Subject: Remote control toy robot, request for a design

Hello,

We sell toys through stores in North America and want a remote control robot for children over three. It should look like a red and black fighting machine, with a make-believe cannon for one arm and a gripping hand on the other. We plan for 100,000 a year.

Children should be able to drive it forwards and back, spin it on the spot, and see it walk with moving legs and swinging arms. It should talk, play sounds and fire soft discs at a key press. It must keep up at least 0.1 m/s on hard floors and short carpet, and obey its infrared remote from 3 m.

The discs are our existing foam refills: 35 mm across, 5 mm thick, with a 12 mm hole. It should hold at least six, and a child must be able to reload it without tools. The hand must hold a 10 g accessory.

To fit our carton and a child's shelf, the robot may be at most 330 mm high, 300 mm wide and 200 mm deep, wherever its arms and legs stand. With its cells, robot and remote together must stay under 1.1 kg.

Both run on ordinary alkaline cells from any shop. The battery doors must open only with a tool, with no loose screw to lose, and cells put in the wrong way round must do no harm.

The toy has to pass ASTM F963. Please design for drops from 0.9 m and a pull of 70 N on anything a child can grip. Children will also push it along and twist its arms while it runs.

Our target is a factory cost of 15 US dollars without cells. Processes and suppliers are yours to propose.

Regards,
Product manager, toys

## Design

**What the robot must withstand**

I size loads at the 1.1 kg limit, which is 10.8 N. I assume short carpet resists with 0.15 of the weight: 1.6 N. A child adds the worse cases: a 70 N pull, a 0.9 m fall, wheels pushed against their gears and arms forced round.

**Design decisions**

1. **Walking on driven feet.** True steps would shift the weight over one foot. With the feet 41.5 mm from the middle, that takes 10.8 N × 41.5 mm = 0.45 N m at a hip. A small 130-size motor through 81:1 gives about 0.04 N m, so it would need eleven times more reduction and would crawl. The feet therefore stay on the floor and roll. One runs ahead of the other, and the unpowered legs follow by ±10°. This also saves hip motors, which the cost target favours.

2. **Foot drive.** Each motor lies across its foot, parallel to the axle, so plain spur gears suffice.
   - Four 10:30 stages give 81:1. At 9,000 rpm the 24 mm wheels turn at 111 rpm: 0.14 m/s.
   - Carpet needs 0.8 N × 12 mm = 0.01 N m per foot. The motor gives 0.7 mN m × 81 × 0.7 = 0.04 N m.
   - Stalled, it would give 0.2 N m. The output gear therefore drives one wheel through sprung face dogs: 13 N × 2.15 mm × 1.5 (45° ramps with friction) = 0.04 N m. They also protect the gears when a child pushes the toy along.

3. **Upright body, flat soles.** Leg shell and inner bar form a parallelogram, both 99 mm between pivots. A rocker in the pelvis makes the legs swing oppositely. Hip and shoulder cranks are both 20 mm, so a rod gives each arm its leg's swing without another motor.

4. **Arms that give way.** An O-ring on each shoulder shaft slips at about 0.12 N m. An arm of about 95 g with its weight 60 mm out needs 0.06 N m. Elbows, fingers and head lid also hold by O-ring friction. Each arm has a flange inside the torso, with four ribs of the back shell behind it to resist a pull.

5. **Discs in a stack.** Six discs in a row would be 210 mm long, beyond the permitted depth. Eight in a stack take 40 mm, so they stand in a tube under the head. The head hinges back 90° for reloading.

6. **Firing.** A spring striker needs cocking before each shot, and two driven rollers need a fifth motor or more gears. I use one 22 mm driven roller and a free idler, 33.2 mm apart, which squeeze the disc by 1.8 mm.
   - A cam pushes the lowest disc into them with an 18 mm stroke. At 138:1 it turns at 65 rpm, so one feed turn takes 0.9 s.
   - At mid-stroke the return spring asks 2.3 N × 9 mm = 0.021 N m. With a worm efficiency of 0.4, the motor gives 0.039 N m.
   - A switch stops the slider after each turn. Its prongs then stand behind the disc tube, and the next disc drops.

7. **Power.** Four AA cells give 6 V. Their 92 g sit in the back and balance the forearms. Beside each plus plate, shoulders 6.6 mm apart admit a cell's nub but not its flat end. The remote uses two AAA cells. A MOSFET in each unit blocks a reversed pack. Each door has a captive screw in a staked nut.

8. **Materials and moulding.** At 100,000 a year, injection moulding repays its tools and puts posts, bearings and styling into the shells.
   - Shells are 1.8 mm ABS, split so that each half draws straight, with side pins only for the head's hinge and the holes of the ankle caps. This asks for about 2° on shell sides, 0.6° on ribs and 3° where tool faces shut on each other.
   - Gears, cranks and slider are acetal, which runs well on steel and ABS.
   - To limit tools, one compound gear serves seven places, including the worm wheel, and the upper arm halves fit both sides.

**How each family is made**

- Injection moulded: ABS shells, trim, leg bars, launcher deck and magazine, acetal mechanism, PA6 worm, tinted PC visor, TPE tyres and roller band. Face plate, belt, domes, foot covers and ankle caps are sprayed red.
- Pressed: silicone key mat over carbon pills.
- Cold headed steel: axles and knurled pins. The hip and pelvis pins are cut stainless wire.
- Stamped: nickel-plated battery contacts. Springs are coiled and discs die cut.
- Circuit boards in FR4: a main board with controller, motor drivers and voice chip, a head board with the infrared receiver, and the remote's board.
- Bought: four equal motors, speaker, switches, LEDs, eleven O-rings, toe pins, carbon pills, a cable tie, screws, nuts and cells.

**Wires through moving hips**

Each foot's pair runs through the hip crank and down the hollow leg. The 4.9 × 6.2 mm passage admits the 4.5 × 5.8 mm plug before the hip pin goes in. The battery lead has a plug series of its own, so the supply fits no other socket. Head and battery leads have spare loops and are plugged in with the back shell 70 mm off.

**Order of assembly**

1. Seat each foot motor in its gearbox plate, then press on the pinion. At 6.3 mm it cannot pass the 6.25 mm hole.
2. Add gears, axle, clutch and cover. Press on the wheels, and screw gearbox, sole and foot body together.
3. Press the ankle pin into the foot and hang the bar on its own pin. Fit crank and arm rod to the inner leg half, close the leg and add the foot cover.
4. Slide both legs on the hip and pelvis pins, add the rocker and close the pelvis.
5. Build launcher, arms, head and back shell separately.
6. Lay the torso front on its face. Add board, launcher and legs, plugging in as they go.
7. Lay in each arm and slide it 2.9 mm inward on to its rod. Load the discs.
8. Plug in head and battery, screw on the back, then fit belt, cells and door.

For service, the torso's six screws open the back; the belt's back half is bonded to that shell and comes away with it.

**Check against the brief**

- Look: met, red and black with cannon and claw.
- Size (330 high, 300 wide, 200 deep): met in the driven swing, missed with an arm forced round. Height is 296 mm with the head shut and about 316 with it open. The worst driven arm and leg positions give about 257 mm width and 177 mm depth, or 182 with the head open. An arm turned on its clutch, with the elbow at its lower stop, reaches about 160 mm from the shoulder axis. That gives about 385 mm height when it points up, and 320 mm depth when one arm points forward and the other back. Before release, a stop between each arm and the torso must end the arm's turn just past the driven ±10° and withstand a child's twist. The model still lacks this stop.
- Mass: met on estimate. The budget is 820 g, 750 for the robot and 70 for the remote. It may come nearer 930 g, still under 1.1 kg; to be weighed.
- Speed: met by calculation when driving on hard floors, 0.14 m/s against 0.1. Walking goes at the mean of both feet, 0.07 m/s if one stands, so the controller must keep the slower above 0.06. Carpet is to be tested: the soles clear the floor by only 1.5 mm, and larger wheels and toe rollers must lift them if they drag.
- Walking, spinning and sound: provided for; gait and spin are to be tested.
- Discs: met, eight of the given size against six, reloaded without tools. Firing at a key press is to be tested.
- Accessory: 10 g at 25 mm asks 0.0025 N m, against an estimated 0.01 N m of finger friction. At the elbow, 100 mm away, it adds 0.01 N m, against an estimated 0.2 or more from its two rings. To be tested.
- Remote from 3 m: to be tested. The receiver looks forward, so commands from behind rely on reflections; if these fail at 3 m, the back needs a second receiver.
- Battery doors: met, as a 2 mm thread behind a 1.7 mm hole keeps each screw in its door. Reversed cells: the robot blocks a single cell and a whole pack, the remote only a whole pack. One turned cell there leaves about 1.5 V − 1.5 V = 0 V if both are equally full, too little to charge it; to be tested, also with a fresh cell against a spent one, which leaves more. If that charges it, the remote needs shoulders too.
- Pushing along and twisted arms: the clutches at wheels and shoulders are sized to slip, those of the arms only as far as the stops they still need; to be tested.
- Drops, 70 N pull and ASTM F963, including disc energy: to be tested. I estimate that an arm gives 0.5 mm at 70 N.
- Cost: not costed; parts, tools and assembly must be priced against the 15 US dollars before release. Unpowered legs, one motor type and shared mouldings serve it.

**Weak spots still open**

- The hips have no overload release. A forced leg ends on its stop. A 70 N pull on a foot gives 70 N × 99 mm = 6.9 N m, about 440 N at the stop, 15.6 mm from the hip; pin and leg must be calculated for that.
- No spring takes up play in the leg linkage, so the stance will be slightly loose.
- Walking is timed, with no position sensing, so stride varies with floor and cells.
- The wheels stand only 18 mm behind the hip line. Tipping backwards at a hard start is to be tested; the cure would be a gentler start by the controller.
- Bearings are plain and unsealed, so carpet fluff can reach the axles; a long carpet run must show whether they need shields.

design.py (build123d, millimetres) builds the pieces and their assembly, and ends with product, the parts list, where each made piece names the folder of its shop programs. Its other words: bodies: what moves as one, the first standing still; joins: how the copies of a body hold; joints: a tree, each at 0 in the pose drawn; stops: copies that meet at the end of a range; loops: pins that close a linkage; couples: gears, screws, belts and cables; followers: pushed along until they touch; rolls: how it runs on the floor; springs: their two ends; cables: drawn only; order: each copy with the way it comes from, and how far; show: about six seconds of the product at work; along: threaded on before the wire is fixed; beside: lies by the product; yearly: how many are made in a year; spec: the ratings, loads, sizes and flows of such a product; drives: what moves each axis; tools: tool points with their payload. Part 1 of 4:

FILE: design.py
"""Infrared toy robot that walks on driven soles and fires foam discs, with its remote."""

import math
from bisect import bisect_left
from functools import cache
from itertools import accumulate

from build123d import *


# Mouldings
WALL = 1.8
LEAN = math.tan(math.radians(2))  # draft of the shells' sides
RIB_DRAFT = 0.6
SHUT_OFF = 3  # lean of an opening's edges along the pull, where cavity and core shut on each other
CORNER, CASE_CORNER, ROOT = 0.9, 0.7, 0.45  # inside corners between the walls of shells, of the thinner bays and gear cases, and at the roots of bosses and ribs
GATE_FLAT = 0.4  # a gate that lies close to another piece is sunk so far, for its vestige
PLAY = 0.25  # running fit of mouldings
PIN_PLAY, JOURNAL_PLAY = 0.12, 0.2  # on the diameter, in the legs' linkage: a moulded bore on steel, and on a moulding
LEAD = 0.3  # lead-in chamfers
KNURL_FIT = 0.02  # a hole is so much under the plain shank of a pin whose knurl bites in it
LINE_W, LINE_DEEP = 0.8, 0.4  # panel lines
LINE_SHALLOW = 0.22  # lines that run across a mould's pull

# Skeleton; the shoulder, hip and ankle axes lie in y = 0
LEG_X, HIP_Z, ANKLE_Z = 41.5, 143, 44
SHOULDER_Z = 226
ELBOW_X, ELBOW_Z, SPLAY = 97, 163.5, 8
CLAW_DROOP, CANNON_DROOP = 16, 19  # forearms below level
HEAD_Y, HEAD_Z = 5, 254
STRIDE = 10  # swing of legs and arms each way
BAR_Y = -12  # second pivot of the leg's parallelogram
CRANK = 20  # hip and shoulder cranks

X, Y, Z = Vector(1, 0, 0), Vector(0, 1, 0), Vector(0, 0, 1)
CUT = Mode.SUBTRACT


# ---------------------------------------------------------------- shape helpers

def polar(r, angle):
    return r * math.cos(math.radians(angle)), r * math.sin(math.radians(angle))


def both(points):
    """An outline that is symmetric about u = 0, from its right side going up."""
    return [*points, *((-p[0], *p[1:]) for p in points[::-1] if p[0])]


def normals(points):
    """The inward normal of each side of an outline."""
    sides = sides_of(points)
    way = math.copysign(1, sum(a[0] * b[1] - a[1] * b[0] for a, b in sides))
    return [Vector(a[1] - b[1], b[0] - a[0]).normalized() * way for a, b in sides]


def inset(points, by):
    """An outline (u, v, corner) with each side moved inward, by one amount or by its own."""
    inward, out = normals(points), []
    by = by if isinstance(by, list) else [by] * len(points)
    for k, p in enumerate(points):
        m, n, a, b = inward[k - 1], inward[k], by[k - 1], by[k]
        det = m.X * n.Y - m.Y * n.X
        move = Vector(a * n.Y - b * m.Y, b * m.X - a * n.X) / det
        hollow = (Vector(*points[k - 1][:2]) - Vector(*p[:2])).dot(n) < 0
        r = p[2] if len(p) > 2 else 0
        out.append((p[0] + move.X, p[1] + move.Y, r and max(r + min(a, b) * (1 if hollow else -1), 0.5)))
    return out


def outline(points, place, arcs=True):
    """A closed wire through (u, v, corner). The corner is an arc of that radius, or a blend that reaches so far along each side."""
    spots, size = [place(*p[:2]) for p in points], [p[2] if len(p) > 2 else 0 for p in points]
    bends, edges = [], []
    for k, c in enumerate(spots):
        near = [(spots[j] - c, 0.47 if size[j] else 0.9) for j in (k - 1, (k + 1) % len(spots))]
        angle = math.radians(near[0][0].get_angle(near[1][0]))
        if arcs:
            reach = min(size[k] / math.tan(angle / 2), *(d.length * share for d, share in near))
            a, b = (c + d.normalized() * reach for d, _ in near)
            crown = c + ((a + b) / 2 - c) / (1 + math.sin(angle / 2))
            bends.append((a, b, size[k] and Edge.make_three_point_arc(a, crown, b)))
        else:
            a, b = (c + d.normalized() * min(size[k], d.length * share) for d, share in near)
            bends.append((a, b, size[k] and Edge.make_bezier(a, a + (c - a) * 0.57, b + (c - b) * 0.57, b)))
    for (_, b, bend), (a, _, _) in zip(bends, [*bends[1:], bends[0]]):
        edges += [bend, Edge.make_line(b, a)] if bend else [Edge.make_line(b, a)]
    return Wire(edges)


def frame(axis):
    """Directions of u and v in the plane across an axis: (y, z), (x, z) or (x, y)."""
    return (Y, Z) if axis.X else (X, Z) if axis.Y else (X, Y)


def prism(axis, points, start, end, draft=0, edge=0):
    """An outline drawn along X, Y or Z from start to end, tapering by the draft, with a round edge at the end."""
    (u, v), way = frame(axis), axis * math.copysign(1, end - start)
    near = outline(points, lambda a, b: u * a + v * b + axis * start)
    if draft:
        far = inset(points, abs(end - start) * math.tan(math.radians(draft)))
        solid = Solid.make_loft([near, outline(far, lambda a, b: u * a + v * b + axis * end)], ruled=True)
    else:
        solid = Solid.extrude(Face(near), axis * (end - start))
    return solid.fillet(edge, solid.faces().sort_by(Axis((0, 0, 0), way))[-1].edges()) if edge else solid


def rect(u0, u1, v0, v1, r=0):
    return [(u0, v0, r), (u1, v0, r), (u1, v1, r), (u0, v1, r)]


def rib(axis, u0, u1, v0, v1, tip, root):
    """A rib of that section at its tip, which thickens toward its root."""
    return prism(axis, rect(u0, u1, v0, v1), tip, root, -RIB_DRAFT)


def block(x0, x1, y0, y1, z0, z1):
    (x0, x1), (y0, y1), (z0, z1) = sorted((x0, x1)), sorted((y0, y1)), sorted((z0, z1))
    return Solid.make_box(x1 - x0, y1 - y0, z1 - z0, Plane((x0, y0, z0)))


def turned(axis, at, profile):
    """A body of revolution about the line along X, Y or Z through at; the profile is (radius, place along the axis, corner)."""
    u, v = frame(axis)
    centre, side = u * at[0] + v * at[1], (u * 0.6 + v * 0.8)
    face = Face(outline(profile, lambda r, h: centre + side * r + axis * h))
    return Solid.revolve(face, 360, Axis(centre, axis))


def rod(axis, at, d, start, end, draft=0):
    """A round bar or hole along X, Y or Z: d across at its start, growing by the draft."""
    grow = abs(end - start) * math.tan(math.radians(draft))
    return turned(axis, at, [(0, start), (d / 2, start), (d / 2 + grow, end), (0, end)])


def bore(axis, at, d, mouth, end, lead=LEAD):
    """A hole along X, Y or Z with a lead-in at its mouth."""
    way = math.copysign(1, end - mouth)
    return turned(axis, at, [(0, mouth - way * 0.1), (d / 2 + lead + 0.1, mouth - way * 0.1), (d / 2, mouth + way * lead), (d / 2, end), (0, end)])


def peg(axis, at, d, root, tip, lead=LEAD):
    """A round bar along X, Y or Z with a lead-in at its tip."""
    return turned(axis, at, [(0, root), (d / 2, root), (d / 2, tip - math.copysign(lead, tip - root)), (d / 2 - lead, tip), (0, tip)])


def ring_seat(place, pin, cord, deep):
    """The seat of an O-ring on a pin, from its floor on z = 0. Three nibs hold the ring until the pin is in."""
    r = pin / 2 + cord
    return place * rod(Z, (0, 0), 2 * r + 0.5, 0, deep).cut(*(rod(Z, polar(r + 0.45, a), 1, -1, deep + 1) for a in (90, 210, 330)))


def flowing(rows, steps=160):
    """Closely spaced rows of numbers on curves that pass through the given rows and never overshoot them."""
    gaps = [math.hypot(b[0] - a[0], max(abs(q - p) for k, (p, q) in enumerate(zip(a, b)) if k % 3)) for a, b in zip(rows, rows[1:])]
    rates = [[(q - p) / h for p, q in zip(a, b)] for a, b, h in zip(rows, rows[1:], gaps)]
    slopes = [rates[0], *([2 * p * q / (p + q) if p * q > 0 else 0 for p, q in zip(a, b)] for a, b in zip(rates, rates[1:])), rates[-1]]
    out = []
    for i in range(steps + 1):
        s, k = i * sum(gaps) / steps, 0
        while k < len(gaps) - 1 and s > gaps[k]:
            s, k = s - gaps[k], k + 1
        t, h = s / gaps[k], gaps[k]
        out.append([(1 + 2 * t) * (1 - t) ** 2 * a + t * (1 - t) ** 2 * h * p + t * t * (3 - 2 * t) * b + t * t * (t - 1) * h * q
                    for a, b, p, q in zip(rows[k], rows[k + 1], slopes[k], slopes[k + 1])])
    return out


def sides_of(points):
    return list(zip(points, [*points[1:], points[0]]))


def eroded(fine, wall, shut, half):
    """The rows that lie a wall's thickness inside closely spaced rows, as far as there is room."""
    middles = [[((a[0] + b[0]) / 2, (a[1] + b[1]) / 2) for a, b in sides_of(points)] for _, points in fine]
    pick, sign, out = max if wall > 0 else min, math.copysign(1, wall), []
    for (at, points), own in zip(fine, middles):
        if fine[0][0] + wall * shut[0] - 1e-6 <= at <= fine[-1][0] - wall * shut[1] + 1e-6:
            near = [(sign * math.sqrt(wall ** 2 - (a - at) ** 2), m) for (a, _), m in zip(fine, middles) if abs(a - at) < abs(wall)]
            inward = [tuple(n) for n in normals(points)]
            by = [pick(depth + (m[e][0] - own[e][0]) * n[0] + (m[e][1] - own[e][1]) * n[1] for depth, m in near) for e, n in enumerate(inward)]
            inner = inset(points, [*by[:-1], -1] if half else by)
            if wall < 0 or all((b[0] - a[0]) * (q[0] - p[0]) + (b[1] - a[1]) * (q[1] - p[1]) > 0.45 * math.dist(p[:2], q[:2]) ** 2 for (a, b), (p, q) in zip(sides_of(inner), sides_of(points))):
                out.append((at, inner))
    if not shut[0] or wall < 0:
        out[0] = (out[0][0] - (abs(wall) if shut[0] else 1), out[0][1])
    if not shut[1] or wall < 0:
        out[-1] = (out[-1][0] + (abs(wall) if shut[1] else 1), out[-1][1])
    return out


def skin(rows, u, v, h, wall=0, shut=(True, True), half=True, tilt=1.2, count=16):
    """A smooth solid along h through rows (place, outline in u and v); with a wall, the room inside it, which runs past an open end.
    A half stands on its parting plane v = 0, and its end faces lean by the tilt; its room reaches 1 past that plane."""
    fine = [(r[0], list(zip(r[1::3], r[2::3], r[3::3]))) for r in flowing([[at, *(n for p in points for n in p)] for at, points in rows])]
    fine = eroded(fine, wall, shut, half) if wall else fine
    run = [0, *accumulate(math.hypot(b - a, max(math.dist(p[:2], q[:2]) for p, q in zip(ps, qs))) for (a, ps), (b, qs) in zip(fine, fine[1:]))]
    count, wires = 2 if len(rows) == 2 else count, []
    for k in range(count):
        share = (1 - math.cos(math.pi * k / (count - 1))) / 2  # sections crowd toward the ends, which keeps the loft fair
        j = max(bisect_left(run, run[-1] * share - 1e-6), 1)
        t, (a, ps), (b, qs) = (run[-1] * share - run[j - 1]) / (run[j] - run[j - 1]), fine[j - 1], fine[j]
        points = [[m + t * (n - m) for m, n in zip(p, q)] for p, q in zip(ps, qs)]
        slope = half * math.tan(math.radians(tilt)) * (1 - 2 * share)
        wires.append(outline(points, lambda across, deep: u * across + v * deep + h * (a + t * (b - a) + slope * deep), arcs=False))
    return Solid.make_loft(wires, ruled=count == 2)


def arch(u0, u1, high, r0, r1=None):
    """Half a section: from u0 to u1 on the parting plane, so high, with its two corners blended."""
    return [(u1, 0, 0), (u1 - LEAN * high, high, r1 or r0), (u0 + LEAN * high, high, r0), (u0, 0, 0)]


def prow(wide, side, flat, deep, r_side, r_flat):
    """Half a section with a flat nose and two swept flanks."""
    return both([(wide, 0, 0), (wide - LEAN * side, side, r_side), (flat, deep, r_flat)])


def stroke(points, width=LINE_W):
    """The outline of a line of that width through (u, v, corner)."""
    spots, sides = [Vector(*p[:2]) for p in points], ([], [])
    for k, c in enumerate(spots):
        ways = [(b - a).normalized() for a, b in zip(spots[max(k - 1, 0):k + 1], spots[max(k, 1):k + 2])] if k else [(spots[1] - c).normalized()]
        across = Z.cross(ways[0] + ways[-1]).normalized()
        across *= width / 2 / across.dot(Z.cross(ways[0]))
        for side, spot in zip(sides, (c + across, c - across)):
            side.append((spot.X, spot.Y, points[k][2] if len(points[k]) > 2 else 0))
    return sides[0] + sides[1][::-1]


def union(*solids):
    return solids[0].fuse(*solids[1:])


def coved(solid, way, r=CORNER):
    """A room or box with the edges round its furthest face that way rounded."""
    return solid.fillet(r, solid.faces().sort_by(Axis((0, 0, 0), way))[-1].edges())


def plate_form(axis, points, start, end, draft, wall, edge=0):
    """A raised plate; with a wall, the room inside it, whose corners are round."""
    if not wall:
        return prism(axis, points, start, end, draft, edge)
    return prism(axis, [(u, v, max(r, wall)) for u, v, r in inset(points, wall)], start, end - math.copysign(wall, end - start), draft, wall / 2)


def inside_corners(part, longer):
    """The edges of a part, longer than that, along which two faces meet in a sharp inside corner."""
    def hollow(edge):
        m, n = (face.normal_at(edge @ 0.5) for face in part.faces() if any(edge.is_same(each) for each in face.edges()))
        return m.dot(n) < 0.5 and part.solid().is_inside(edge @ 0.5 + (m - n) * 0.02)
    return part.edges().filter_by(lambda e: e.length > longer and hollow(e))


def seam(solid, *others):
    """The edges of a solid along which the skins of those others cross."""
    skins = [each.shell() for each in others]
    return solid.edges().filter_by(lambda e: all(each.distance_to(e @ 0.5) < 0.001 for each in skins))


def rooted(room, pull, *standing):
    """The room less the bosses and ribs that stand in it, each with a fillet at its root. The room is open against the pull."""
    body = lambda shape: max(shape.solids(), key=lambda s: s.bounding_box(optimal=False).diagonal)
    room, mouth = body(room), room.faces().sort_by(Axis((0, 0, 0), pull))[0].center()
    for each in standing:
        rest = body(room - each)
        room = rest.fillet(ROOT, seam(rest, body(each), room).filter_by(lambda e: (e @ 0.5 - mouth).dot(pull) > 0.1))
    return room


def panel_lines(axis, start, end, below, *lines):
    """Cutters for panel lines: each line drawn along the mould's pull, down to the surface below the skin."""
    return [prism(axis, stroke(line), start, end) - below for line in lines]


def flip(v):
    return Vector(-v.X, v.Y, v.Z)


def mirrored(shape):
    return shape.mirror(Plane.YZ)


# ---------------------------------------------------------------- screw joints between two half shells
# One half has posts with spigots
POST_D, SPIGOT_D, SPIGOT_L, WELL_D, WELL_FLOOR, WELL_WALL = 4.8, 3.9, 1, 5.4, 2.6, 1.3
SCREW_D, SMALL_SCREW_D = 2.6, 2.2
PILOT, SMALL_PILOT, SMALL_POST_D = 2.1, 1.8, 4.4
FAR = 55  # reaches through any half shell


def bosses(axis, side, places, wells, base=0):
    d = WELL_D + 2 * WELL_WALL if wells else POST_D
    return [rod(axis, at, d, base - side * 2, base + side * FAR, RIB_DRAFT) for at in places]


def headroom(room, axis, side, at, base=0):
    """How far the room inside a shell reaches from the parting plane at that place."""
    u, v = frame(axis)
    return max(side * (p.dot(axis) - base) for p, _ in room.find_intersection_points(Axis(u * at[0] + v * at[1], axis)))


def screw_holes(room, axis, side, places, wells, base=0):
    """Adds spigots and pilot holes, or the wells' bores, to the piece that is being built."""
    if wells:
        steps = [(0, -2), (SPIGOT_D / 2 + 0.1, -2), (SPIGOT_D / 2 + 0.1, SPIGOT_L + 0.15), (1.45, SPIGOT_L + 0.15), (1.45, WELL_FLOOR), (WELL_D / 2, WELL_FLOOR), (WELL_D / 2 + 0.6, FAR), (0, FAR)]
        add([turned(axis, at, [(r, base + side * h) for r, h in steps]) for at in places], mode=CUT)
    else:
        add([rod(axis, at, SPIGOT_D, base + side * 0.5, base - side * SPIGOT_L, -2) for at in places])
        add([rod(axis, at, PILOT + 0.1, base - side * 2, base + side * min(headroom(room, axis, side, at, base) - 0.3, 22), -RIB_DRAFT) for at in places], mode=CUT)


def aim(at, way):
    """The place of a screw, pin or cap whose own z points that way."""
    return Plane(origin=at, z_dir=way).location


def screws(axis, side, places, base=0):
    """The places of the screws that lie in the wells of the half on that side."""
    u, v = frame(axis)
    return [aim(u * a + v * b + axis * (base + side * WELL_FLOOR), axis * side) for a, b in places]


# ---------------------------------------------------------------- the captive screw of each battery door
# It has a waist: it is turned once through the door's narrow hole
# A latch's place lies on the door's outer face, with z pointing outward.
LATCH_D, LATCH_L, LATCH_THREAD, WAIST_D = 2, 8, 3, 1.4
NUT_FLATS, NUT_H = 4, 1.6  # ISO 4032 M2
LATCH_R, LATCH_PAD, HEAD_SEAT, NUT_SEAT = 3.4, 3, 1.7, 7.1  # the door's lug; depths of its pad, the screw's head and the nut
NUT_LIP, STAKE_DOWN = 0.8, 0.3  # a hot tip sinks the boss's end so far and closes it over the nut, in a lip that takes the screwdriver's push


def latch_lug(place):
    """Adds the pad, and the hole that sinks the screw's head, to the door that is being built."""
    add(place * rod(Z, (0, 0), 2 * LATCH_R - 0.6, -0.5, -LATCH_PAD))
    add([place * rod(Z, (0, 0), 4.4, 1, -HEAD_SEAT), place * bore(Z, (0, 0), WAIST_D + 0.3, -HEAD_SEAT, -LATCH_PAD - 1, 0.2)], mode=CUT)


def latch_end(staked):
    return -NUT_SEAT - NUT_H - NUT_LIP - (0 if staked else STAKE_DOWN)


def latch_boss(place, staked):
    end, step = latch_end(staked), -LATCH_PAD - 1.3
    return place * turned(Z, (0, 0), [(0, end), (3.45, end), (3.55, step), (LATCH_R + 1.1, step), (LATCH_R + 1.2, 3), (0, 3)])


def latch_ways(place, staked):
    """The pad's recess, the screw's hole, and the nut's pocket, which is open to the inside until it is staked."""
    hexagon, end = [polar((NUT_FLATS - 0.06) / math.sqrt(3), a) for a in range(0, 360, 60)], latch_end(staked)
    pocket = [prism(Z, hexagon, -NUT_SEAT, -NUT_SEAT - NUT_H)] if staked else [prism(Z, hexagon, -NUT_SEAT, end + LEAD), prism(Z, hexagon, end + LEAD, end - 0.05, -35)]
    ways = rod(Z, (0, 0), 2 * LATCH_R - 0.2, -LATCH_PAD, 1), bore(Z, (0, 0), LATCH_D + 0.4, -LATCH_PAD, end - 0.05), *pocket
    return [place * way for way in ways]


# ---------------------------------------------------------------- outer forms
# Each gives the solid skin, or with a wall the room inside it. Side is -1 for the front half and 1 for the back.

# z, half width, then front and back: depth of the side, half width of the flat, depth
TORSO = [(162.5, 32, (9, 16, 24), (18, 22, 30)), (169, 32.6, (10, 16, 24.5), (18, 22, 30.4)), (176, 35.5, (15, 18, 35.5), (18, 24, 31.4)),
         (183, 41, (20, 21, 44), (19, 27, 36)), (191, 46, (23, 23, 47.5), (20, 31, 42)), (202, 51, (22, 24, 48), (21, 33, 43)),
         (222, 54, (21, 24, 48), (22, 34, 43)), (232, 54, (20, 33, 40), (22, 34, 43)), (241, 52, (15, 41, 30), (21, 34, 43)),
         (248, 49, (10, 38, 21), (18, 33, 42)), (252, 44.5, (7, 33, 15), (14, 29, 37))]
COLLAR = [(236, 33, 36, 32), (244, 33, 36, 32), (250, 32, 35, 32), (253.5, 30, 32, 31)]  # z, half width, front, back
COLLAR_WING = [(28.2, 249, 0), (33.6, 249, 0), (33, 257.5, 2), (28.6, 257.5, 1)]
RING = [(44, 25), (56, 25.8), (58.5, 24.3), (60, 21)]  # shoulder ring: x, radius
CHEST, CHEST_Y, FIELD_DEEP = both([(26.5, 181.5, 2), (26, 227.5, 7)]), -51.5, 1.5
PACK, PACK_Y = both([(31.5, 188.5, 2), (32, 202, 6), (37.5, 212, 6), (37.5, 240, 6), (32.4, 253.8, 1.5)]), 43.5  # battery pack
SWITCH_PAD, SWITCH_Y, SWITCH_Z = rect(-11, 11, 173.4, 192, 1.5), 35, 179


@cache
def torso_skin(side, wall=0):
    rows = [(z, prow(wide, *sides[side > 0], 9 if side < 0 else 8, 4 if side < 0 else 5)) for z, wide, *sides in TORSO]
    return skin(rows, X, Y * side, Z, wall, count=30)


@cache
def collar_skin(side, wall=0):
    return skin([(z, arch(-wide, wide, deep[side > 0], 24)) for z, wide, *deep in COLLAR], X, Y * side, Z, wall, tilt=2, count=12)


@cache
def ring_skin(side, wall=0):
    return skin([(x, arch(SHOULDER_Z - r, SHOULDER_Z + r, r, r)) for x, r in RING], Z, Y * side, X, wall, count=12)


@cache
def torso_form(side, wall=0):
    body, collar, ring = torso_skin(side, wall), collar_skin(side, wall), ring_skin(side, wall)
    wing = prism(Y, inset(COLLAR_WING, wall), -side * bool(wall), side * (20 - wall), 2)
    if wall == WALL:
        body, collar = (coved(coved(each, -Z), Z) for each in (body, collar))
    if side < 0:
        plates = [plate_form(Y, CHEST, -27, CHEST_Y + FIELD_DEEP * bool(wall), 0.8, wall, 1)]
    else:
        pack = [prism(Y, rect(s * 30.8, s * 35, 212, 240, 1.5), 24, PACK_Y - wall - 0.1, RIB_DRAFT, CORNER) for s in (1, -1)] if wall else [prism(Y, PACK, 0, PACK_Y, RIB_DRAFT, 0.5)]
        plates = [*pack, prism(Y, inset(SWITCH_PAD, wall), 25, SWITCH_Y - wall, 1)]
    return union(body, collar, ring, mirrored(ring), *plates, *([] if wall else [wing, mirrored(wing)]))


PELVIS = [(121, 13, 11, 16), (124, 17.5, 15, 26), (130, 19.5, 18, 30), (143, 20.8, 21, 30.2), (164, 20.8, 21.5, 30.2)]  # z, half width, front, back
PELVIS_RIM = (161.8, 163.4)  # its open top rises from the front and back walls to the parting plane, inside the torso's floor


@cache
def pelvis_form(side, wall=0):
    rows = [(z, arch(-wide, wide, deep[side > 0], 4.5)) for z, wide, *deep in PELVIS]
    form, (outer, middle) = skin(rows, X, Y * side, Z, wall, shut=(True, False), tilt=0.8), PELVIS_RIM
    slope = (middle - outer) / PELVIS[-1][2 + (side > 0)]
    return form if wall == WALL else form & prism(X, [(-side, 110), (side * 40, 110), (side * 40, middle - 40 * slope), (-side, middle + slope)], -30, 30)


BELT = [(141, 39, 23.3, 32.5), (160, 43, 26.3, 34), (170.5, 43, 27, 34), (173, 41, 25.5, 33)]  # z, half width, front, back


@cache
def belt_form(side, wall=0):
    rows = [(z, arch(-wide, wide, deep[side > 0], 30 if side < 0 else 25)) for z, wide, *deep in BELT]
    return skin(rows, X, Y * side, Z, wall, shut=(False, True), count=20)


HEAD = [(0, 24.5, 25.7, 23), (12, 25, 26.3, 23), (22, 23.5, 24.3, 22), (30, 20, 20, 19), (36, 14, 13.5, 14), (39.5, 6, 5.5, 6.5)]  # z, half width, front, back
EAR = [(0.7, 27.5, 14, 11), (14, 27.5, 13.5, 10.5), (24.5, 25, 12, 9), (27, 22, 10.5, 7.5)]
FACE = [(0.3, 28, 20, 29.7), (12, 28, 21, 30.4), (22, 26.5, 19.5, 28.4), (31, 23, 15.5, 23.6), (38, 16.5, 10, 15), (42, 6, 3, 4.5)]  # z, half width, depth of cheek and of ridge
FACE_BAND = both([(21.5, -1), (16.8, 13, 22), (15, 45)])


@cache
def head_skin(side, wall=0):
    return skin([(z, arch(-wide, wide, deep[side > 0], 22)) for z, wide, *deep in HEAD], X, Y * side, Z, wall)


@cache
def ear_skin(side, wall=0):
    return skin([(z, arch(-wide, wide, deep[side > 0], 2.5)) for z, wide, *deep in EAR], X, Y * side, Z, wall, count=12)


@cache
def face_form(wall=0, side=-1):
    """The face's band runs on over the crown, flatter."""
    rows, depth = (FACE, 1) if side < 0 else (FACE[2:], 0.9)
    return skin([(z, both([(wide, 0, 0), (wide * 0.85, cheek * depth, 9), (0, ridge * depth, 0.8)])) for z, wide, cheek, ridge in rows], X, Y * side, Z, wall)


@cache
def head_form(side, wall=0):
    crest = [face_form(wall, 1) & prism(Y, inset(FACE_BAND, wall), -1, 40, 1)] if side > 0 else []
    return union(head_skin(side, wall), ear_skin(side, wall), *crest)


# z, inner x, outer x, half depth, blend of the outer corners
DOME = [(209, 56.5, 124.5, 29.8, 17), (218, 56.8, 123.3, 29.4, 17), (233, 57.3, 118.5, 28.6, 18), (246, 57.7, 110, 27, 19),
        (256, 58, 98.5, 22.5, 18), (262, 58.4, 85, 15.5, 13), (265, 60.5, 73, 8, 6)]


@cache
def dome_form(wall=0):
    rows = [(z, [(x0, -y, 4), (x1, -y, r), (x1, y, r), (x0, y, 4)]) for z, x0, x1, y, r in DOME]
    return skin(rows, X, Y, Z, wall, shut=(False, True), half=False, count=18)


# The upper arm, in the robot's frame on its left side
POD = [(60.8, 205, 247, 21), (64, 202, 249, 23.5), (80, 199.5, 249, 24), (96, 201, 243, 23), (106, 205, 235, 20), (111, 210, 227, 13)]  # x, z from and to, depth
ARM_HALF, BARREL_R = 12, 12.5
UPPER_ARM = Pos(ELBOW_X, 0, ELBOW_Z) * Rot(0, -SPLAY, 0)


@cache
def pod_skin(side, wall=0):
    return skin([(x, arch(low, high, deep, 17)) for x, low, high, deep in POD], Z, Y * side, X, wall)


@cache
def upper_arm_form(side, wall=0):
    tube = skin([(0, arch(-ARM_HALF, ARM_HALF, ARM_HALF, 7)), (48, arch(-ARM_HALF, ARM_HALF, ARM_HALF, 7))], X, Y * side, Z, wall)
    cuff = skin([(33.5, arch(-14, 14, 14, 10)), (44, arch(-15, 15, 15, 11))], X, Y * side, Z, wall)
    drum = arch(-BARREL_R, BARREL_R, BARREL_R + 0.3, BARREL_R)
    barrel = skin([(-ARM_HALF - 0.4, drum), (ARM_HALF + 0.4, drum)], Z, Y * side, X, wall, tilt=1)
    return union(pod_skin(side, wall), UPPER_ARM * tube, UPPER_ARM * cuff, UPPER_ARM * barrel)


# Forearms: origin on the elbow, pointing to -y; side is the half's way along x
CHEEK = [(-27, -17, 3), (-20, -23, 3), (3, -19, 3), (15, -8, 9), (15, 7, 9), (5, 21, 3), (-27, 14, 3)]
CHEEK_LINES = [[(-23.5, -12), (-12, -14.2), (3, -14.8)], [(-20.5, -12.8), (-19.5, -20.5)]]  # the plate under the elbow
CHEEK_X, CAP_SEAT_X, CAP_SEAT_D = 16.5, 19, 25
FOREARM = [(-64, 14.5, 14.5), (-60, 16, 16), (-48, 19, 19.5), (-34, 20, 20.5), (-22, 17.5, 19), (-18, 15, 17)]  # y, half width, half height
CREST = [(-59, 8, 0), (-19, 8, 0), (-33, 28, 1.5), (-48, 25, 20), (-59, 18.5, 3)]
SIGHT = [(-36, 10, 0), (-15, 10, 0), (-17, 21, 1.5), (-27, 26, 1.5)]
DRUM = [(0, -19), (17, -19.5), (23, -25, 2), (23.5, -39, 1.5), (20, -41), (12, -53), (12, -80), (21.8, -81.8, 1), (22, -89.8, 1), (0, -91)]  # radius, y
# Five barrels with a rib between each two, as (x, z); each runs back toward the parting plane
FLUTES = [(3.2, -15.7, 2), (4.2, -14.6, 0.8), (12.4, -14.2, 4), (12.4, -7.4, 1), (16, -6.6, 2.2), (15, -1.6, 2.2), (13.4, -0.6, 0.6), (17.5, 0, 3.8), (17.2, 8.2, 3.8),
          (11, 9, 0.8), (11.6, 13.2, 2), (4.6, 13.8, 0.8), (4, 17.6, 3.8)]


def elbow_form(side, wall):
    start = -side * bool(wall)
    cheek = prism(X, inset(CHEEK, wall), start, side * (CHEEK_X - wall), 1.5, 0 if wall else 1.2)
    seat = turned(X, (0, 0), [(0, side * 15), (CAP_SEAT_D / 2 + 0.5, side * 15), (CAP_SEAT_D / 2, side * CAP_SEAT_X, 1), (0, side * CAP_SEAT_X)])
    return [cheek] if wall else [cheek, seat]


@cache
def forearm_form(side, wall=0):
    body = skin([(y, arch(-high, high, wide, 17)) for y, wide, high in FOREARM], Z, X * side, Y, wall)
    crest = prism(X, inset(CREST, wall), -side * bool(wall), side * (7 - wall), 4)
    return union(body, crest, *elbow_form(side, wall))


@cache
def cannon_form(side, wall=0):
    profile = [(max(r, 0) if old[0] else 0, y, c) for old, (r, y, c) in zip(DRUM, inset(DRUM, wall))]
    flutes = [(side * x, z, r) for x, z, r in inset([(-3, -16, 0), *FLUTES, (-3, 17.8, 0)], wall)]
    rounds = union(turned(Y, (0, 0), profile), prism(Y, flutes, -85, -38)) & block(-side * bool(wall), side * 40, -100, 0, -40, 40)
    sight = prism(X, inset(SIGHT, wall), -side * bool(wall), side * (6.5 - wall), 4)
    return union(rounds, sight, *elbow_form(side, wall))


# The leg, about its own middle plane x = 0; the +x half
THIGH = [(98, -30, 8, 16, 16), (110, -31, 6, 17.3, 17.3), (121, -30, 8, 18.4, 17.5), (133, -26.5, 15, 19, 15.5), (144, -22.5, 18, 19, 12.8), (153, -18, 15.5, 17.5, 9.8),
         (158.3, -12.5, 10, 14, 7.2), (160.5, -8, 5.5, 10.5, 5.2)]  # z, y from and to, width of the inner and the outer half
KNEE = [(75, -37.5, 9.5, 14), (79, -38.5, 10.5, 18.2), (92, -39.5, 11, 19.6), (106, -39, 11, 19.6), (113, -37, 10, 18), (120.5, -33, 8, 12)]  # z, front, half width of the flat and in all
SHIN = [(39.5, -20.5, 8, 17.1), (50, -21.7, 11, 17.3), (57, -23, 15, 17.5), (64, -24.5, 22.5, 17.6), (80, -28, 19.5, 17.6), (101, -26, 12, 15)]
WING = [(-27, 79, 2), (-14, 86, 12), (10, 85, 0), (10, 103, 0), (-16, 104, 12), (-27, 111, 2)]
BAND = rect(-33, -14, 68, 80.5, 1.5)
TONGUE = [(-31, 57, 0), (-15, 57, 0), (-15, 74, 0), (-28.5, 74, 0)]
KNEE_AT, KNEE_D, KNEE_X = (14.5, 91), 27.5, 23


@cache
def thigh_skin(inner, wall=0):
    return skin([(z, arch(y0, y1, wide[not inner], 10, 12)) for z, y0, y1, *wide in THIGH], Y, X, Z, wall, count=18)


@cache
def leg_form(inner, wall=0):
    start = -1 if wall else 0
    knee = skin([(z, [(-17, 0, 0), (-17.8, wide, 2), (y + 8, wide, 3), (y + 1, flat, 1.5), (y, 0, 0)]) for z, y, flat, wide in KNEE], Y, X, Z, wall)
    shin = skin([(z, arch(y0, y1, wide, 3, 5)) for z, y0, y1, wide in SHIN], Y, X, Z, wall, shut=(False, True), count=22)
    wing, band, tongue = plate_form(X, WING, start, 20.2, 1.5, wall), plate_form(X, BAND, start, 19, 1.5, wall, 0.8), plate_form(X, TONGUE, start, 8.5, 3, wall, 2)
    r = KNEE_D / 2 - wall
    disc = turned(X, KNEE_AT, [(0, start), (r + 0.3, start), (r - 0.2, KNEE_X - 2.2 - wall, wall / 2), (r - 2.5, KNEE_X - wall, wall / 2), (0, KNEE_X - wall)])
    return union(thigh_skin(inner, wall), knee, shin, wing, band, tongue, disc)


# The foot, about its own middle plane: z, toe, heel, half width
SOLE_Z, SEAM_Z, INSTEP_Z = 1.5, 14, 35
SOLE = [(SOLE_Z, -70, 44.5, 28.6), (4, -70.8, 45.5, 29.2), (6.5, -72.5, 47.5, 30.8), (SEAM_Z, -73, 48, 31.2)]
FOOT = [(SEAM_Z, -72.3, 47.3, 30.5), (24, -66.5, 45, 27.5), (31, -58, 42.5, 24.6), (INSTEP_Z, -48, 40.5, 22)]
HEEL_AT, HEEL_R, HEEL_X = (26, 43), 11.5, 19
COVER = [(23, -54.5, 30.3, 20), (36, -52, 26.3, 18), (42, -50, 25, 17), (50, -42, 23.4, 15), (57, -29, 22.3, 13), (67, -23, 21.6, 12)]  # z, front, half width, half width of the nose


def footprint(toe, heel, wide):
    return both([(wide - 3, toe, 27), (wide, -22, 20), (wide - 1, heel, 21)])


@cache
def sole_form(wall=0):
    return skin([(z, footprint(*size)) for z, *size in SOLE], X, Y, Z, wall, shut=(True, False), half=False, count=14)


@cache
def foot_skin(wall=0):
    return skin([(z, footprint(*size)) for z, *size in FOOT], X, Y, Z, wall, shut=(False, True), half=False, count=14)


@cache
def foot_form(wall=0):
    y, z = HEEL_AT
    rows = [(h, both([(x, y - r, 2.5), (x, y + r, 8)])) for h, x, r in ((28, HEEL_X + 0.4, HEEL_R + 0.6), (z + 2, HEEL_X, HEEL_R), (z + 9, HEEL_X - 0.2, 8.5), (z + HEEL_R, HEEL_X - 0.6, 3.5))]
    return union(foot_skin(wall), skin(rows, X, Y, Z, wall, half=False, count=12))


@cache
def cover_form(wall=0):
    rows = [(z, both([(nose, y, 14), (wide, y + 7, 1.5), (wide - 0.5, 50, 0)])) for z, y, wide, nose in COVER]
    return skin(rows, X, Y, Z, wall, shut=(False, False), half=False)


# The remote: x across, y along, keys toward +z; z, half width, half length
SHELL_Y = -1.5  # the shell's middle
REMOTE_FRONT = [(0, 30, 62.3), (2.5, 29.5, 61.8), (4.8, 28.3, 60.8), (6.5, 26.6, 59.3)]
REMOTE_BACK = [(-16, 20.5, 50.5), (-13, 24.5, 55.8), (-7, 28.5, 60.6), (0, 30, 62.3)]


def ellipse(wide, long, z, y=SHELL_Y):
    return Wire([Edge.make_ellipse(long, wide, Plane((0, y, z), x_dir=Y, z_dir=Z), a, a + 90) for a in range(45, 360, 90)])


@cache
def remote_form(side, wall=0):
    rows = [[wide - wall * 1.15, long - wall * 1.15, z] for z, wide, long in (REMOTE_FRONT if side > 0 else REMOTE_BACK[::-1])]
    whole = Solid.make_loft([ellipse(*row) for row in rows])
    if not wall:
        return whole
    mouth = Solid.extrude(Face(ellipse(rows[0][0] - 0.2, rows[0][1] - 0.2, side * 0.5)), Z * -side * 1.5)
    return union(whole & block(-50, 50, -80, 80, -side, rows[-1][2] - side * wall * (1.45 if side > 0 else 1)), mouth)


# ---------------------------------------------------------------- torso, head and pelvis

DECK_Z, DECK_T, CHANNEL_H = 187, 1.8, 6.2  # top of the launcher's deck
DISC_D, DISC_T, DISC_HOLE, DISCS = 35, 5, 12, 8
MAGAZINE_Y, SLOT_HALF, SILL_DROP = 3, 18.4, 0.6
ROOF_Z = DECK_Z + CHANNEL_H + WALL  # top of the plate over the disc channel
TORSO_SCREWS = [(s * x, z) for x, z in ((31, 178.5), (44, 204), (43, 240)) for s in (1, -1)]
SHAFT_D, PEG_D, BEARING_X = 10, 15, 41  # shoulder shaft, the arm's peg round it, and the shaft's inner bearing
FLANGE_X, ARM_SLIDE = 54.6, 2.9  # outer face of the flange on the arm's peg; with the back shell off, the arm slides out so far
LOCKS, LOCK_PITCH, LOCK_T = 4, 5.7, 1.2  # ribs on each end wall of the back shell take a pull on the arm
BOARD_X, BOARD_Y, BOARD_Z, BOARD_T, BOARD_HOLES = -1, -34.6, 215, 1.6, [(-26.5, 0), (19, 0)]  # main board, whose own x runs to -x
PANEL_PEGS = [(-16, 203), (16, 203)]
ORNAMENT = Plane((40.3, -29.1, 193), x_dir=(0.68, 0.73, 0), z_dir=(0.73, -0.68, -0.22))
NECK_X, NECK_Y = 20.8, (-13, 25)  # the pelvis's neck in the torso's floor
HINGE_Y, HINGE_Z, HINGE_PIN = 32, 258, 2
HINGE_CORD, HINGE_SEAT_X, HINGE_RING_X = 1.2, 4.4, 4.87  # an O-ring in each ear of the head is squeezed a fifth against the lug
HINGE_EAR_X, HINGE_LUG_X = (2.1, 5.1), (5.45, 8.85)
# Battery bay for four AA cells (IEC LR6, 14.5 x 50.5)
AA_D, AA_L, AA_PITCH = 14.3, 50.3, 14.6
BAY_X, BAY_Y, BAY_Z, DOOR_T = 27.8, 26.1, 221.5, 1.8
BAY_HALF = 2 * AA_PITCH + 0.1
CELLS_Z = [BAY_Z + (k - 1.5) * AA_PITCH for k in range(4)]
CELL_WAYS = (1, -1, 1, -1)  # the end of the bay that each cell's plus points to
STRIP, PAD_W, TAG = 0.3, 6.2, (3.2, 4.6)  # the contact plates, and their solder tags
# Two shoulders stand proud of each plus plate: a cell's nub (5.5 at most, 1 high at least) passes between them, its flat end (7 at least) does not
NUB_WAY, SHOULDER_PROUD, SHOULDER_H = 6.6, 0.5, 10.3
LATCH_X, TAB_W, TAB_Z = 32.6, 4.2, BAY_Z + 0.8
BACK_LATCH = Plane((LATCH_X, PACK_Y, BAY_Z), x_dir=Z, z_dir=Y).location
SWITCH_L, SWITCH_W, SWITCH_H, SWITCH_GRIP = 12.7, 6.9, 8, 6


def torso_ways(side, grow=0):
    """The openings on the parting plane: for the arms' pegs, the discs and the pelvis, whose notch flares toward that plane."""
    r = DISC_D / 2 + 1.5 + grow
    return [*(rod(X, (0, SHOULDER_Z), PEG_D + 2 * (PLAY + grow), s * (FLANGE_X - 1), s * 80) for s in (1, -1)),
            prism(Z, both([(r, MAGAZINE_Y - r, r), (r + 0.1, MAGAZINE_Y + r, r)]), 249.5, 256),
            prism(Y, rect(-NECK_X, NECK_X, 162.3, 166), NECK_Y[side > 0] + side * 0.2, -side, -SHUT_OFF),
            prism(Y, rect(-NECK_X - 3.2, NECK_X + 3.2, 164.45, 166.8), -side, NECK_Y[side > 0] + side * 0.1, RIB_DRAFT)]


def shoulder_shaft(z, start, end, play=0):
    """A length of the shoulder shaft, which tapers outward."""
    return rod(X, (0, z), SHAFT_D + 2 * (play + (68 - abs(start)) * math.tan(math.radians(RIB_DRAFT))), start, end, -RIB_DRAFT)


def shoulder_bearings(side):
    """A rib each side that carries the inner end of the shoulder shaft."""
    return [rib(Y, s * BEARING_X, s * (BEARING_X + 1.4), SHOULDER_Z - 8, SHOULDER_Z + 8, -side * 2, side * FAR) - shoulder_shaft(SHOULDER_Z, s * 35, s * 50, PLAY) for s in (1, -1)]


def make_torso_front():
    room, under = torso_form(-1, WALL), DECK_Z - DECK_T
    shelves = [rib(Y, s * x, s * 56, z, z + 1.2, 2, -FAR) for s in (1, -1) for x, z in ((35, under - 1.55), (40.2, ROOF_Z + 0.4))]
    motor_stop = rib(Y, ROLLER_X + 4, ROLLER_X + 5.3, ROOF_Z + MOTOR_L + 0.3, ROOF_Z + MOTOR_L + 5, NIP_Y + 4, -FAR)
    board_posts = [(BOARD_X - x, BOARD_Z + z) for x, z in BOARD_HOLES]
    with BuildPart() as shell:
        add(torso_form(-1))
        add(rooted(room, -Y, *bosses(Y, -1, TORSO_SCREWS, False), *(rod(Y, at, SMALL_POST_D, BOARD_Y, -FAR, RIB_DRAFT) for at in board_posts)).cut(*shoulder_bearings(-1), *shelves, motor_stop), mode=CUT)
        add(torso_ways(-1), mode=CUT)
        screw_holes(room, Y, -1, TORSO_SCREWS, False)
        add([rod(Y, at, SMALL_PILOT, BOARD_Y + 1, BOARD_Y - 8) for at in board_posts], mode=CUT)
        add(prism(Y, both([(23.3, 175), (22.8, 224.3, 4.5)]), CHEST_Y + FIELD_DEEP, CHEST_Y - 1), mode=CUT)  # field of the chest panel
        add(prism(Y, rect(-SLOT_HALF, SLOT_HALF, DECK_Z - SILL_DROP, DECK_Z + CHANNEL_H, 1), -44, -55), mode=CUT)  # disc slot
        add([rod(Y, at, 3.1, -44, -55) for at in PANEL_PEGS], mode=CUT)
        add([prism(Y, rect(s * 36, s * 42.2, 191.4, 194.9, 1.2), -21, -40, -RIB_DRAFT) for s in (1, -1)], mode=CUT)  # for the ornaments' pegs
        arches = [[(s * 6.5, 240.5), (s * 7, 247.5, 3.5), (s * 15.5, 247.5, 3.5), (s * 16, 240.5)] for s in (1, -1)]
        steps = [[(s * 24.6, 242), (s * 23.6, 251.5)] for s in (1, -1)]
        add([prism(Y, stroke(line), -20, -45) - collar_skin(-1, LINE_DEEP) - torso_skin(-1, -0.3) for line in (*arches, *steps)], mode=CUT)
        flank = prism(Y, stroke([(39.4, 204.5), (41, 210, 4), (47, 212.3), (58.2, 214.2)]), -12, -FAR) - torso_skin(-1, LINE_DEEP) - ring_skin(-1, LINE_DEEP)
        add([flank, mirrored(flank)], mode=CUT)
        add(prism(Y, rect(-5, 5, 229, 230.6, 0.7), -30, -FAR) - torso_skin(-1, 0.6), mode=CUT)  # vent over the chest
    return shell.part


def battery_bay(grow=0):
    plan = rect(-BAY_X - grow, BAY_X + grow, BAY_Z - BAY_HALF - grow, BAY_Z + BAY_HALF + grow, CORNER + grow)
    return coved(prism(Y, plan, BAY_Y - grow, PACK_Y + 2, -0.5), -Y, CASE_CORNER + grow)


def door_outline(gap):
    x, z, lug = BAY_X + 1.3 + gap, BAY_HALF + 1 + gap, LATCH_R + gap
    return [(-BAY_X - gap, BAY_Z - z, 1), (x, BAY_Z - z, 1), (x, BAY_Z - lug, 0), (LATCH_X + lug, BAY_Z - lug, lug), (LATCH_X + lug, BAY_Z + lug, lug), (x, BAY_Z + lug, 0), (x, BAY_Z + z, 1), (-BAY_X - gap, BAY_Z + z, 1)]


def tab_window():
    """It flares from the lip that holds the door's tab to the bay's floor."""
    half = TAB_W / 2 + 0.3
    return prism(Y, rect(-BAY_X - 4.5, -BAY_X, TAB_Z - half, TAB_Z + half), PACK_Y - DOOR_T, BAY_Y - 2, -SHUT_OFF)


def contact_seat(place):
    """A square seat for one pad of a contact plate, in the round corner of its bay, and the slot for its tag. The plate's foot lies on the place's x axis."""
    half, thick = TAG[0] / 2 + 0.15, STRIP + 0.1
    return [place * block(-half, half, -3, 1, 0, thick), place * block(-PAD_W / 2 - 0.1, PAD_W / 2 + 0.1, 0, 1, 0, 1)]


def on_bay_wall(s, z):
    return Plane((s * BAY_X, BAY_Y, z), x_dir=Z * s, z_dir=X * -s).location


def hinge_lugs():
    """Their inner faces flare at the top, which eases the head's rings in."""
    (inner, outer), top = HINGE_LUG_X, HINGE_Z + 4.25
    side = [(HINGE_Y - 3.4, 250), (HINGE_Y - 3.4, top, 4.3), (HINGE_Y + 8, top - 0.1, 1), (HINGE_Y + 10, 253)]
    flare = prism(Y, both([(inner - 0.25, top - 2), (inner + 0.95, top + 0.3)]), HINGE_Y - 5, HINGE_Y + 12, -RIB_DRAFT)
    return [(prism(X, side, -10, 10) & rib(Y, s * inner, s * outer, 245, 265, HINGE_Y + 11, HINGE_Y - 4)).cut(battery_bay(0.5), flare) for s in (1, -1)]


def hinge_hole(s):
    """The pin's hole in one lug. The pin comes from +x, where the hole has a lead-in."""
    at, d, mouth = (HINGE_Y, HINGE_Z), HINGE_PIN - KNURL_FIT, HINGE_LUG_X[1] + 0.15
    return turned(X, at, [(0, 0), (d / 2, 0), (d / 2, mouth - LEAD), (d / 2 + LEAD, mouth), (d / 2 + LEAD, 90), (0, 90)]) if s > 0 else rod(X, at, d, 0, -90)


def bay_ribs():
    """The shoulders at each cell's plus end, and the ribs that keep each cell in its lane."""
    face, half = BAY_X - STRIP - SHOULDER_PROUD, NUB_WAY / 2
    shoulders = [prism(Y, rect(s * face, s * (BAY_X + 1), z + e * half, z + e * (half + 1.5)), BAY_Y - 0.1, BAY_Y + SHOULDER_H, 0.5) for s, z in zip(CELL_WAYS, CELLS_Z) for e in (1, -1)]
    return [*shoulders, *(rib(Y, -14, 14, z - 0.5, z + 0.5, BAY_Y + 4.2, BAY_Y - 0.1) for z in (BAY_Z + k * AA_PITCH for k in (-1, 0, 1)))]


def switch_pocket():
    """Six crush ribs in it grip the switch."""
    floor, x, z = SWITCH_Y - WALL, SWITCH_L / 2, SWITCH_W / 2
    mouth, r, off = floor - SWITCH_GRIP, 0.6, 0.56
    box = prism(Y, rect(-x - 1.5, x + 1.5, SWITCH_Z - z - 1.5, SWITCH_Z + z + 1.5), mouth, floor + 2, -RIB_DRAFT)
    places = [*((s * (x + off), SWITCH_Z) for s in (1, -1)), *((s * 4, SWITCH_Z + e * (z + off)) for s in (1, -1) for e in (1, -1))]
    ribs = [turned(Y, at, [(0, mouth + 0.1), (0.2, mouth + 0.1), (r, mouth + 1.2), (r, floor + 1), (0, floor + 1)]) for at in places]
    return box, prism(Y, rect(-x - 0.2, x + 0.2, SWITCH_Z - z - 0.2, SWITCH_Z + z + 0.2), floor, mouth - 1, -RIB_DRAFT).cut(*ribs)


def arm_lock(s, z):
    """It drops in behind the arm's flange, and spreads into a gusset beyond it."""
    face = FLANGE_X + 0.3
    side = [(face, -3, 0), (63, -3, 0), (63, 30, 0), (50, 30, 0), (face - 0.15, 10.5, 8)]
    return rib(Y, s * 44, s * 62, z - LOCK_T / 2, z + LOCK_T / 2, -2, FAR) & prism(Z, [(s * x, y, r) for x, y, r in side], z - 2, z + 2)


def make_torso_back(staked=True):
    whole, bay = torso_form(1, WALL), battery_bay(1.5)
    room = (whole - bay).solid()
    room = room.fillet(CORNER, seam(room, whole, bay).filter_by(lambda e: e.center().Y > BAY_Y + 10))  # where the bay's walls meet the shell
    rod_guides = [rib(Y, s * (ROD_X[1] - 1.8), s * (ROD_X[1] - 0.5), SHOULDER_Z - 9, SHOULDER_Z + 9, 16, BAY_Y) for s in (1, -1)]
    arm_locks = [arm_lock(s, SHOULDER_Z + (k - (LOCKS - 1) / 2) * LOCK_PITCH) for s in (1, -1) for k in range(LOCKS)]
    deck_stops = [rib(Y, s * 35, s * 36.4, DECK_Z - DECK_T - 0.8, ROOF_Z - 0.5, DECK_BACK + 0.1, FAR) for s in (1, -1)]
    switch_box, switch_room = switch_pocket()
    under_door = prism(Y, [(max(x, 0), z, r) for x, z, r in door_outline(0.2)], PACK_Y - DOOR_T - 2, PACK_Y - 1, -45)  # backs the door's seat
    with BuildPart() as shell:
        add(torso_form(1))
        add(rooted(room, Y, *bosses(Y, 1, TORSO_SCREWS, True), *rod_guides, *arm_locks, switch_box).cut(*shoulder_bearings(1), under_door, latch_boss(BACK_LATCH, staked), *deck_stops), mode=CUT)
        add([*torso_ways(1), switch_room], mode=CUT)
        add([block(-9.3, 9.3, 10, HINGE_Y - 3.4, BAY_Z + BAY_HALF + 1.6, 256), block(-9.3, 9.3, 10, BAY_Y - 1.7, 249.5, 256)], mode=CUT)  # way for the head's wires
        add(hinge_lugs())
        screw_holes(whole, Y, 1, TORSO_SCREWS, True)
        add([battery_bay().cut(*bay_ribs()), prism(Y, door_outline(0.2), PACK_Y - DOOR_T, PACK_Y + 1), tab_window(), *latch_ways(BACK_LATCH, staked)], mode=CUT)
        add([way for s in (1, -1) for z in CELLS_Z for way in contact_seat(on_bay_wall(s, z))], mode=CUT)
        add(block(-4.5, 4.5, SWITCH_Y - 3, SWITCH_Y + 2, SWITCH_Z - 2, SWITCH_Z + 2), mode=CUT)
        add([hinge_hole(1), hinge_hole(-1), *(rod(Y, at, 3.1, 25, 35) for at in BACK_PEGS)], mode=CUT)
    return shell.part

def make_battery_door():
    y = PACK_Y - DOOR_T
    with BuildPart() as door:
        add(prism(Y, door_outline(0), y, PACK_Y))
        add(block(-BAY_X, -BAY_X + 3, y - 1.4, y + 0.5, TAB_Z - TAB_W / 2, TAB_Z + TAB_W / 2))
        add(block(-BAY_X - 1.6, -BAY_X + 3, y - 2.2, y - 0.2, TAB_Z - TAB_W / 2, TAB_Z + TAB_W / 2))  # tab
        add([block(x - 0.6, x + 0.6, BAY_Y + AA_D + 0.2, y, BAY_Z - 27, BAY_Z + 27) for x in (-12, 16)])  # ribs on the cells
        latch_lug(BACK_LATCH)
        add([block(-18, 18, PACK_Y - LINE_DEEP, PACK_Y + 1, BAY_Z + z, BAY_Z + z + 1.2) for z in range(-22, -7, 4)], mode=CUT)  # grip
    return door.part


def make_chest_panel():
    back, top = CHEST_Y + FIELD_DEEP, CHEST_Y - 1
    crest, emblem, wings = top - 2.2, (0, 210.6), both([(22.7, 182, 1), (22.3, 215, 11)])
    with BuildPart() as panel:
        add([prism(Y, wings, back, top + 0.75), prism(Y, wings, top + 0.75, top, 75)])  # with a broad bevel
        add(prism(Y, rect(-27.5, 27.5, 181.6, 185.8, 1.2), CHEST_Y - 0.05, top - 0.6, 3))  # sill
        add(prism(Y, both([(10.5, 194.5, 0.8), (10.5, 223, 10.4)]), back, crest, 3, 0.8))
        add(prism(Y, both([(8, 196.5), (8, 220.5, 7.9)]), back + 1, top + 0.3), mode=CUT)
        add(prism(Y, rect(-SLOT_HALF, SLOT_HALF, DECK_Z - SILL_DROP, DECK_Z + CHANNEL_H, 1), back + 1, crest), mode=CUT)
        add(rod(Y, emblem, 14.6, crest + 0.5, crest - 1) - rod(Y, emblem, 11.6, crest + 1, crest - 2), mode=CUT)
        add([prism(Y, stroke([(-4.6, emblem[1] - s * 4.6), (4.6, emblem[1] + s * 4.6)], 1), crest + 0.4, crest - 1) for s in (1, -1)], mode=CUT)
        add([turned(Y, (0, z), [(0, crest + 0.2), (1.8, crest + 0.2), (1.7, crest - 0.8, 0.6), (0, crest - 0.8)]) for z in (201, 196.8)])
        add([block(s * 11, s * 23, top + LINE_DEEP, top - 1, 203.2, 204) for s in (1, -1)], mode=CUT)
        add([prism(Y, stroke([(s * 8.6, 204), (s * 6.4, 201.5), (s * 6.4, 196.8), (s * 7.8, 195.4)]), crest + LINE_DEEP, crest - 1) for s in (1, -1)], mode=CUT)
        add([rod(Y, at, 3, back - 0.5, back + 2.8) for at in PANEL_PEGS])
    return panel.part


def make_ornament_left():
    """About its own axis; its skirt is cut to the torso's flank."""
    with BuildPart() as boss:
        add(turned(Z, (0, 0), [(0, -8), (12.3, -8), (12, 2.2, 0.8), (9.8, 2.4), (6.8, 6, 0.5), (5.6, 6), (5.5, 5.4), (4.6, 5.4), (4.5, 6.2, 0.4), (0, 6.2)]))
        add(turned(Z, (0, 0), [(0, -9), (10.6, -9), (10.3, 0.6), (8.2, 1.2), (5.6, 4.2), (0, 4.2)]), mode=CUT)
        add([Rot(0, 0, a) * prism(Y, [(7.2, 5), (9.6, 2.2), (10, 2.6), (7.6, 6)], -1.6, 1.6) for a in range(30, 360, 60)], mode=CUT)  # spokes
        add(ORNAMENT.location.inverse() * torso_skin(-1, -0.1), mode=CUT)
        add(rod(Z, (0, 0), 2.6, 4.6, -2, -0.6))
    return boss.part


def make_ornament_right():
    return mirror_of(make_ornament_left())


# The head stands about its own origin, under its crown
HEAD_SCREWS = [(-17.8, 7), (17.8, 7)]
VISOR, VISOR_Y, VISOR_SEAT = both([(10.5, 0.4, 0.6), (5.6, 15.6, 1.2)]), -31.2, -21.5
EYES_Y, EYES_Z, EYES_T, EYES_HOLES = -14, 12.5, 1.2, [(-10, 5.5), (10, 5.5)]  # head board
FACE_PEGS = [(-6, 25), (6, 25)]
HEAD_WIRES = (-6.6, 18)


def visor_notch(gap):
    return prism(Y, both([(10.5 + 1.1 + gap, -3), (5.6 + gap * 0.7, 15.6 + gap, 1.2)]), VISOR_SEAT, -40, -RIB_DRAFT)


def make_head_front():
    room = head_form(-1, WALL)
    posts = [(x, EYES_Z + z) for x, z in EYES_HOLES]
    with BuildPart() as shell:
        add(head_form(-1))
        add(room.cut(*bosses(Y, -1, HEAD_SCREWS, False), prism(Y, both([(13, 0), (6.8, 17.2)]), VISOR_SEAT + 1.5, -40, -1), *(rod(Y, at, SMALL_POST_D, EYES_Y, -FAR, RIB_DRAFT) for at in posts)), mode=CUT)
        screw_holes(room, Y, -1, HEAD_SCREWS, False)
        add([visor_notch(0.15), prism(Y, both([(8.2, 3), (4.4, 14.2, 0.8)]), VISOR_SEAT + 2, VISOR_SEAT - 1), *(rod(Y, at, SMALL_PILOT, EYES_Y + 1, EYES_Y - 6) for at in posts), *(rod(Y, at, 2.6, -15, -40) for at in FACE_PEGS)], mode=CUT)
        groove = prism(Y, stroke([(25.7, 2.5), (25.6, 14, 20), (23.5, 22.5)]), -9, -20) - ear_skin(-1, LINE_DEEP) - head_skin(-1, -0.2)
        add([groove, mirrored(groove)], mode=CUT)  # down each ear
    return shell.part


def hinge_bore(s):
    """The pin's bore and the ring's seat in one ear."""
    at = (HINGE_Y - HEAD_Y, HINGE_Z - HEAD_Z)
    seat = ring_seat(Plane((s * HINGE_SEAT_X, *at), x_dir=Y, z_dir=X * s), HINGE_PIN, HINGE_CORD, FAR)
    return union(seat, bore(X, at, HINGE_PIN + 0.16, s * HINGE_SEAT_X, 0, 0.15))


def wire_notch():
    """The wires leave through the head's floor here; it flares toward the parting plane."""
    x, y = HEAD_WIRES
    return prism(Y, rect(x - 2, x + 2, 0.3, 2.5), y + 1.3, -1, -SHUT_OFF)


def make_head_back():
    room, y, z = head_form(1, WALL), HINGE_Y - HEAD_Y, HINGE_Z - HEAD_Z
    with BuildPart() as shell:
        add(head_form(1))
        add([prism(X, [(21, z - 3.45), (y + 3.4, z - 3.35, 3.3), (y + 3.4, z + 3.35, 3.3), (21, z + 3.45)], -6, 6) & rib(Y, s * HINGE_EAR_X[0], s * HINGE_EAR_X[1], 0, 9, y + 4, 20) for s in (1, -1)])  # hinge ears
        add(room.cut(*bosses(Y, 1, HEAD_SCREWS, True)), mode=CUT)
        screw_holes(room, Y, 1, HEAD_SCREWS, True)
        add([hinge_bore(s) for s in (1, -1)], mode=CUT)
        add(wire_notch(), mode=CUT)
    return shell.part


def make_face_plate():
    cheeks = [[(s * 8.6, 4.6), (s * 18, 11.5)] for s in (1, -1)]
    brows = [[(s * 0.6, z), (s * wide, z + rise)] for s in (1, -1) for z, wide, rise in ((26, 10, 3), (34.8, 8.5, 1.6))]
    with BuildPart() as face:
        add(face_form() & prism(Y, FACE_BAND, 1, -40, 1))
        add(head_skin(-1, -0.18), mode=CUT)
        add(visor_notch(0.15), mode=CUT)
        add(panel_lines(Y, -10, -40, face_form(LINE_DEEP), *cheeks, *brows), mode=CUT)
        add([rod(Y, at, 2.5, -23.6, -20) for at in FACE_PEGS])
    return face.part


def make_visor():
    with BuildPart() as visor:
        add(prism(Y, VISOR, VISOR_SEAT, VISOR_Y, 1.5, 0.5))
        add(prism(Y, inset(VISOR, 1.3), VISOR_SEAT + 2, VISOR_Y + 1.7, 1.2), mode=CUT)
        window = both([(6.6, 2.8), (4.1, 11.2)])
        add([prism(Y, window, VISOR_Y + 0.5, VISOR_Y - 1) - prism(Y, inset(window, 0.9), VISOR_Y + 1, VISOR_Y - 2), block(-4.2, 4.2, VISOR_Y + 0.5, VISOR_Y - 1, 12.3, 13.1)], mode=CUT)
    return visor.part


# Pelvis
PELVIS_SCREWS = [(-9.5, 127.2), (9.5, 127.2)]
JOURNAL_D, HIP_PIN_D, PELVIS_PIN_D, PIN_D, BAR_DROP = 15, 4, 5, 3, 10
ROCKER_Z, ROCKER_T, ROCKER_W, STUB_D, STUB_TIP_D, STUB_STEP_Z = 156.5, 3.6, 21, 8, 5, 160.9
SHELF_Z = (ROCKER_Z + ROCKER_T / 2 + 0.2, 162.2)  # its underside, and the seat for the head of the rocker's screw
PAD_TOP, PELVIS_PAD_X = (162.75, 163), (9, 14)  # the torso's floor stands on two pads of the front wall and two of the back wall
SPEAKER_D, SPEAKER_Z, SPEAKER_Y = 28, 143.2, 27.4
BELT_PEGS = [(-11, 158), (11, 158)]


def pelvis_neck(side):
    """Two hooks with rounded noses, which hang the pelvis in the torso's floor."""
    hook = [(NECK_X - 2.3, 159), (NECK_X - 0.5, 159), (NECK_X - 0.1, 164.6), (NECK_X + 2.6, 164.6), (NECK_X + 2.6, 166.3), (NECK_X - 2.3, 166.3)]
    return [prism(Y, [(s * x, z) for x, z in hook], 0, NECK_Y[side > 0], RIB_DRAFT, 0.5) for s in (1, -1)]
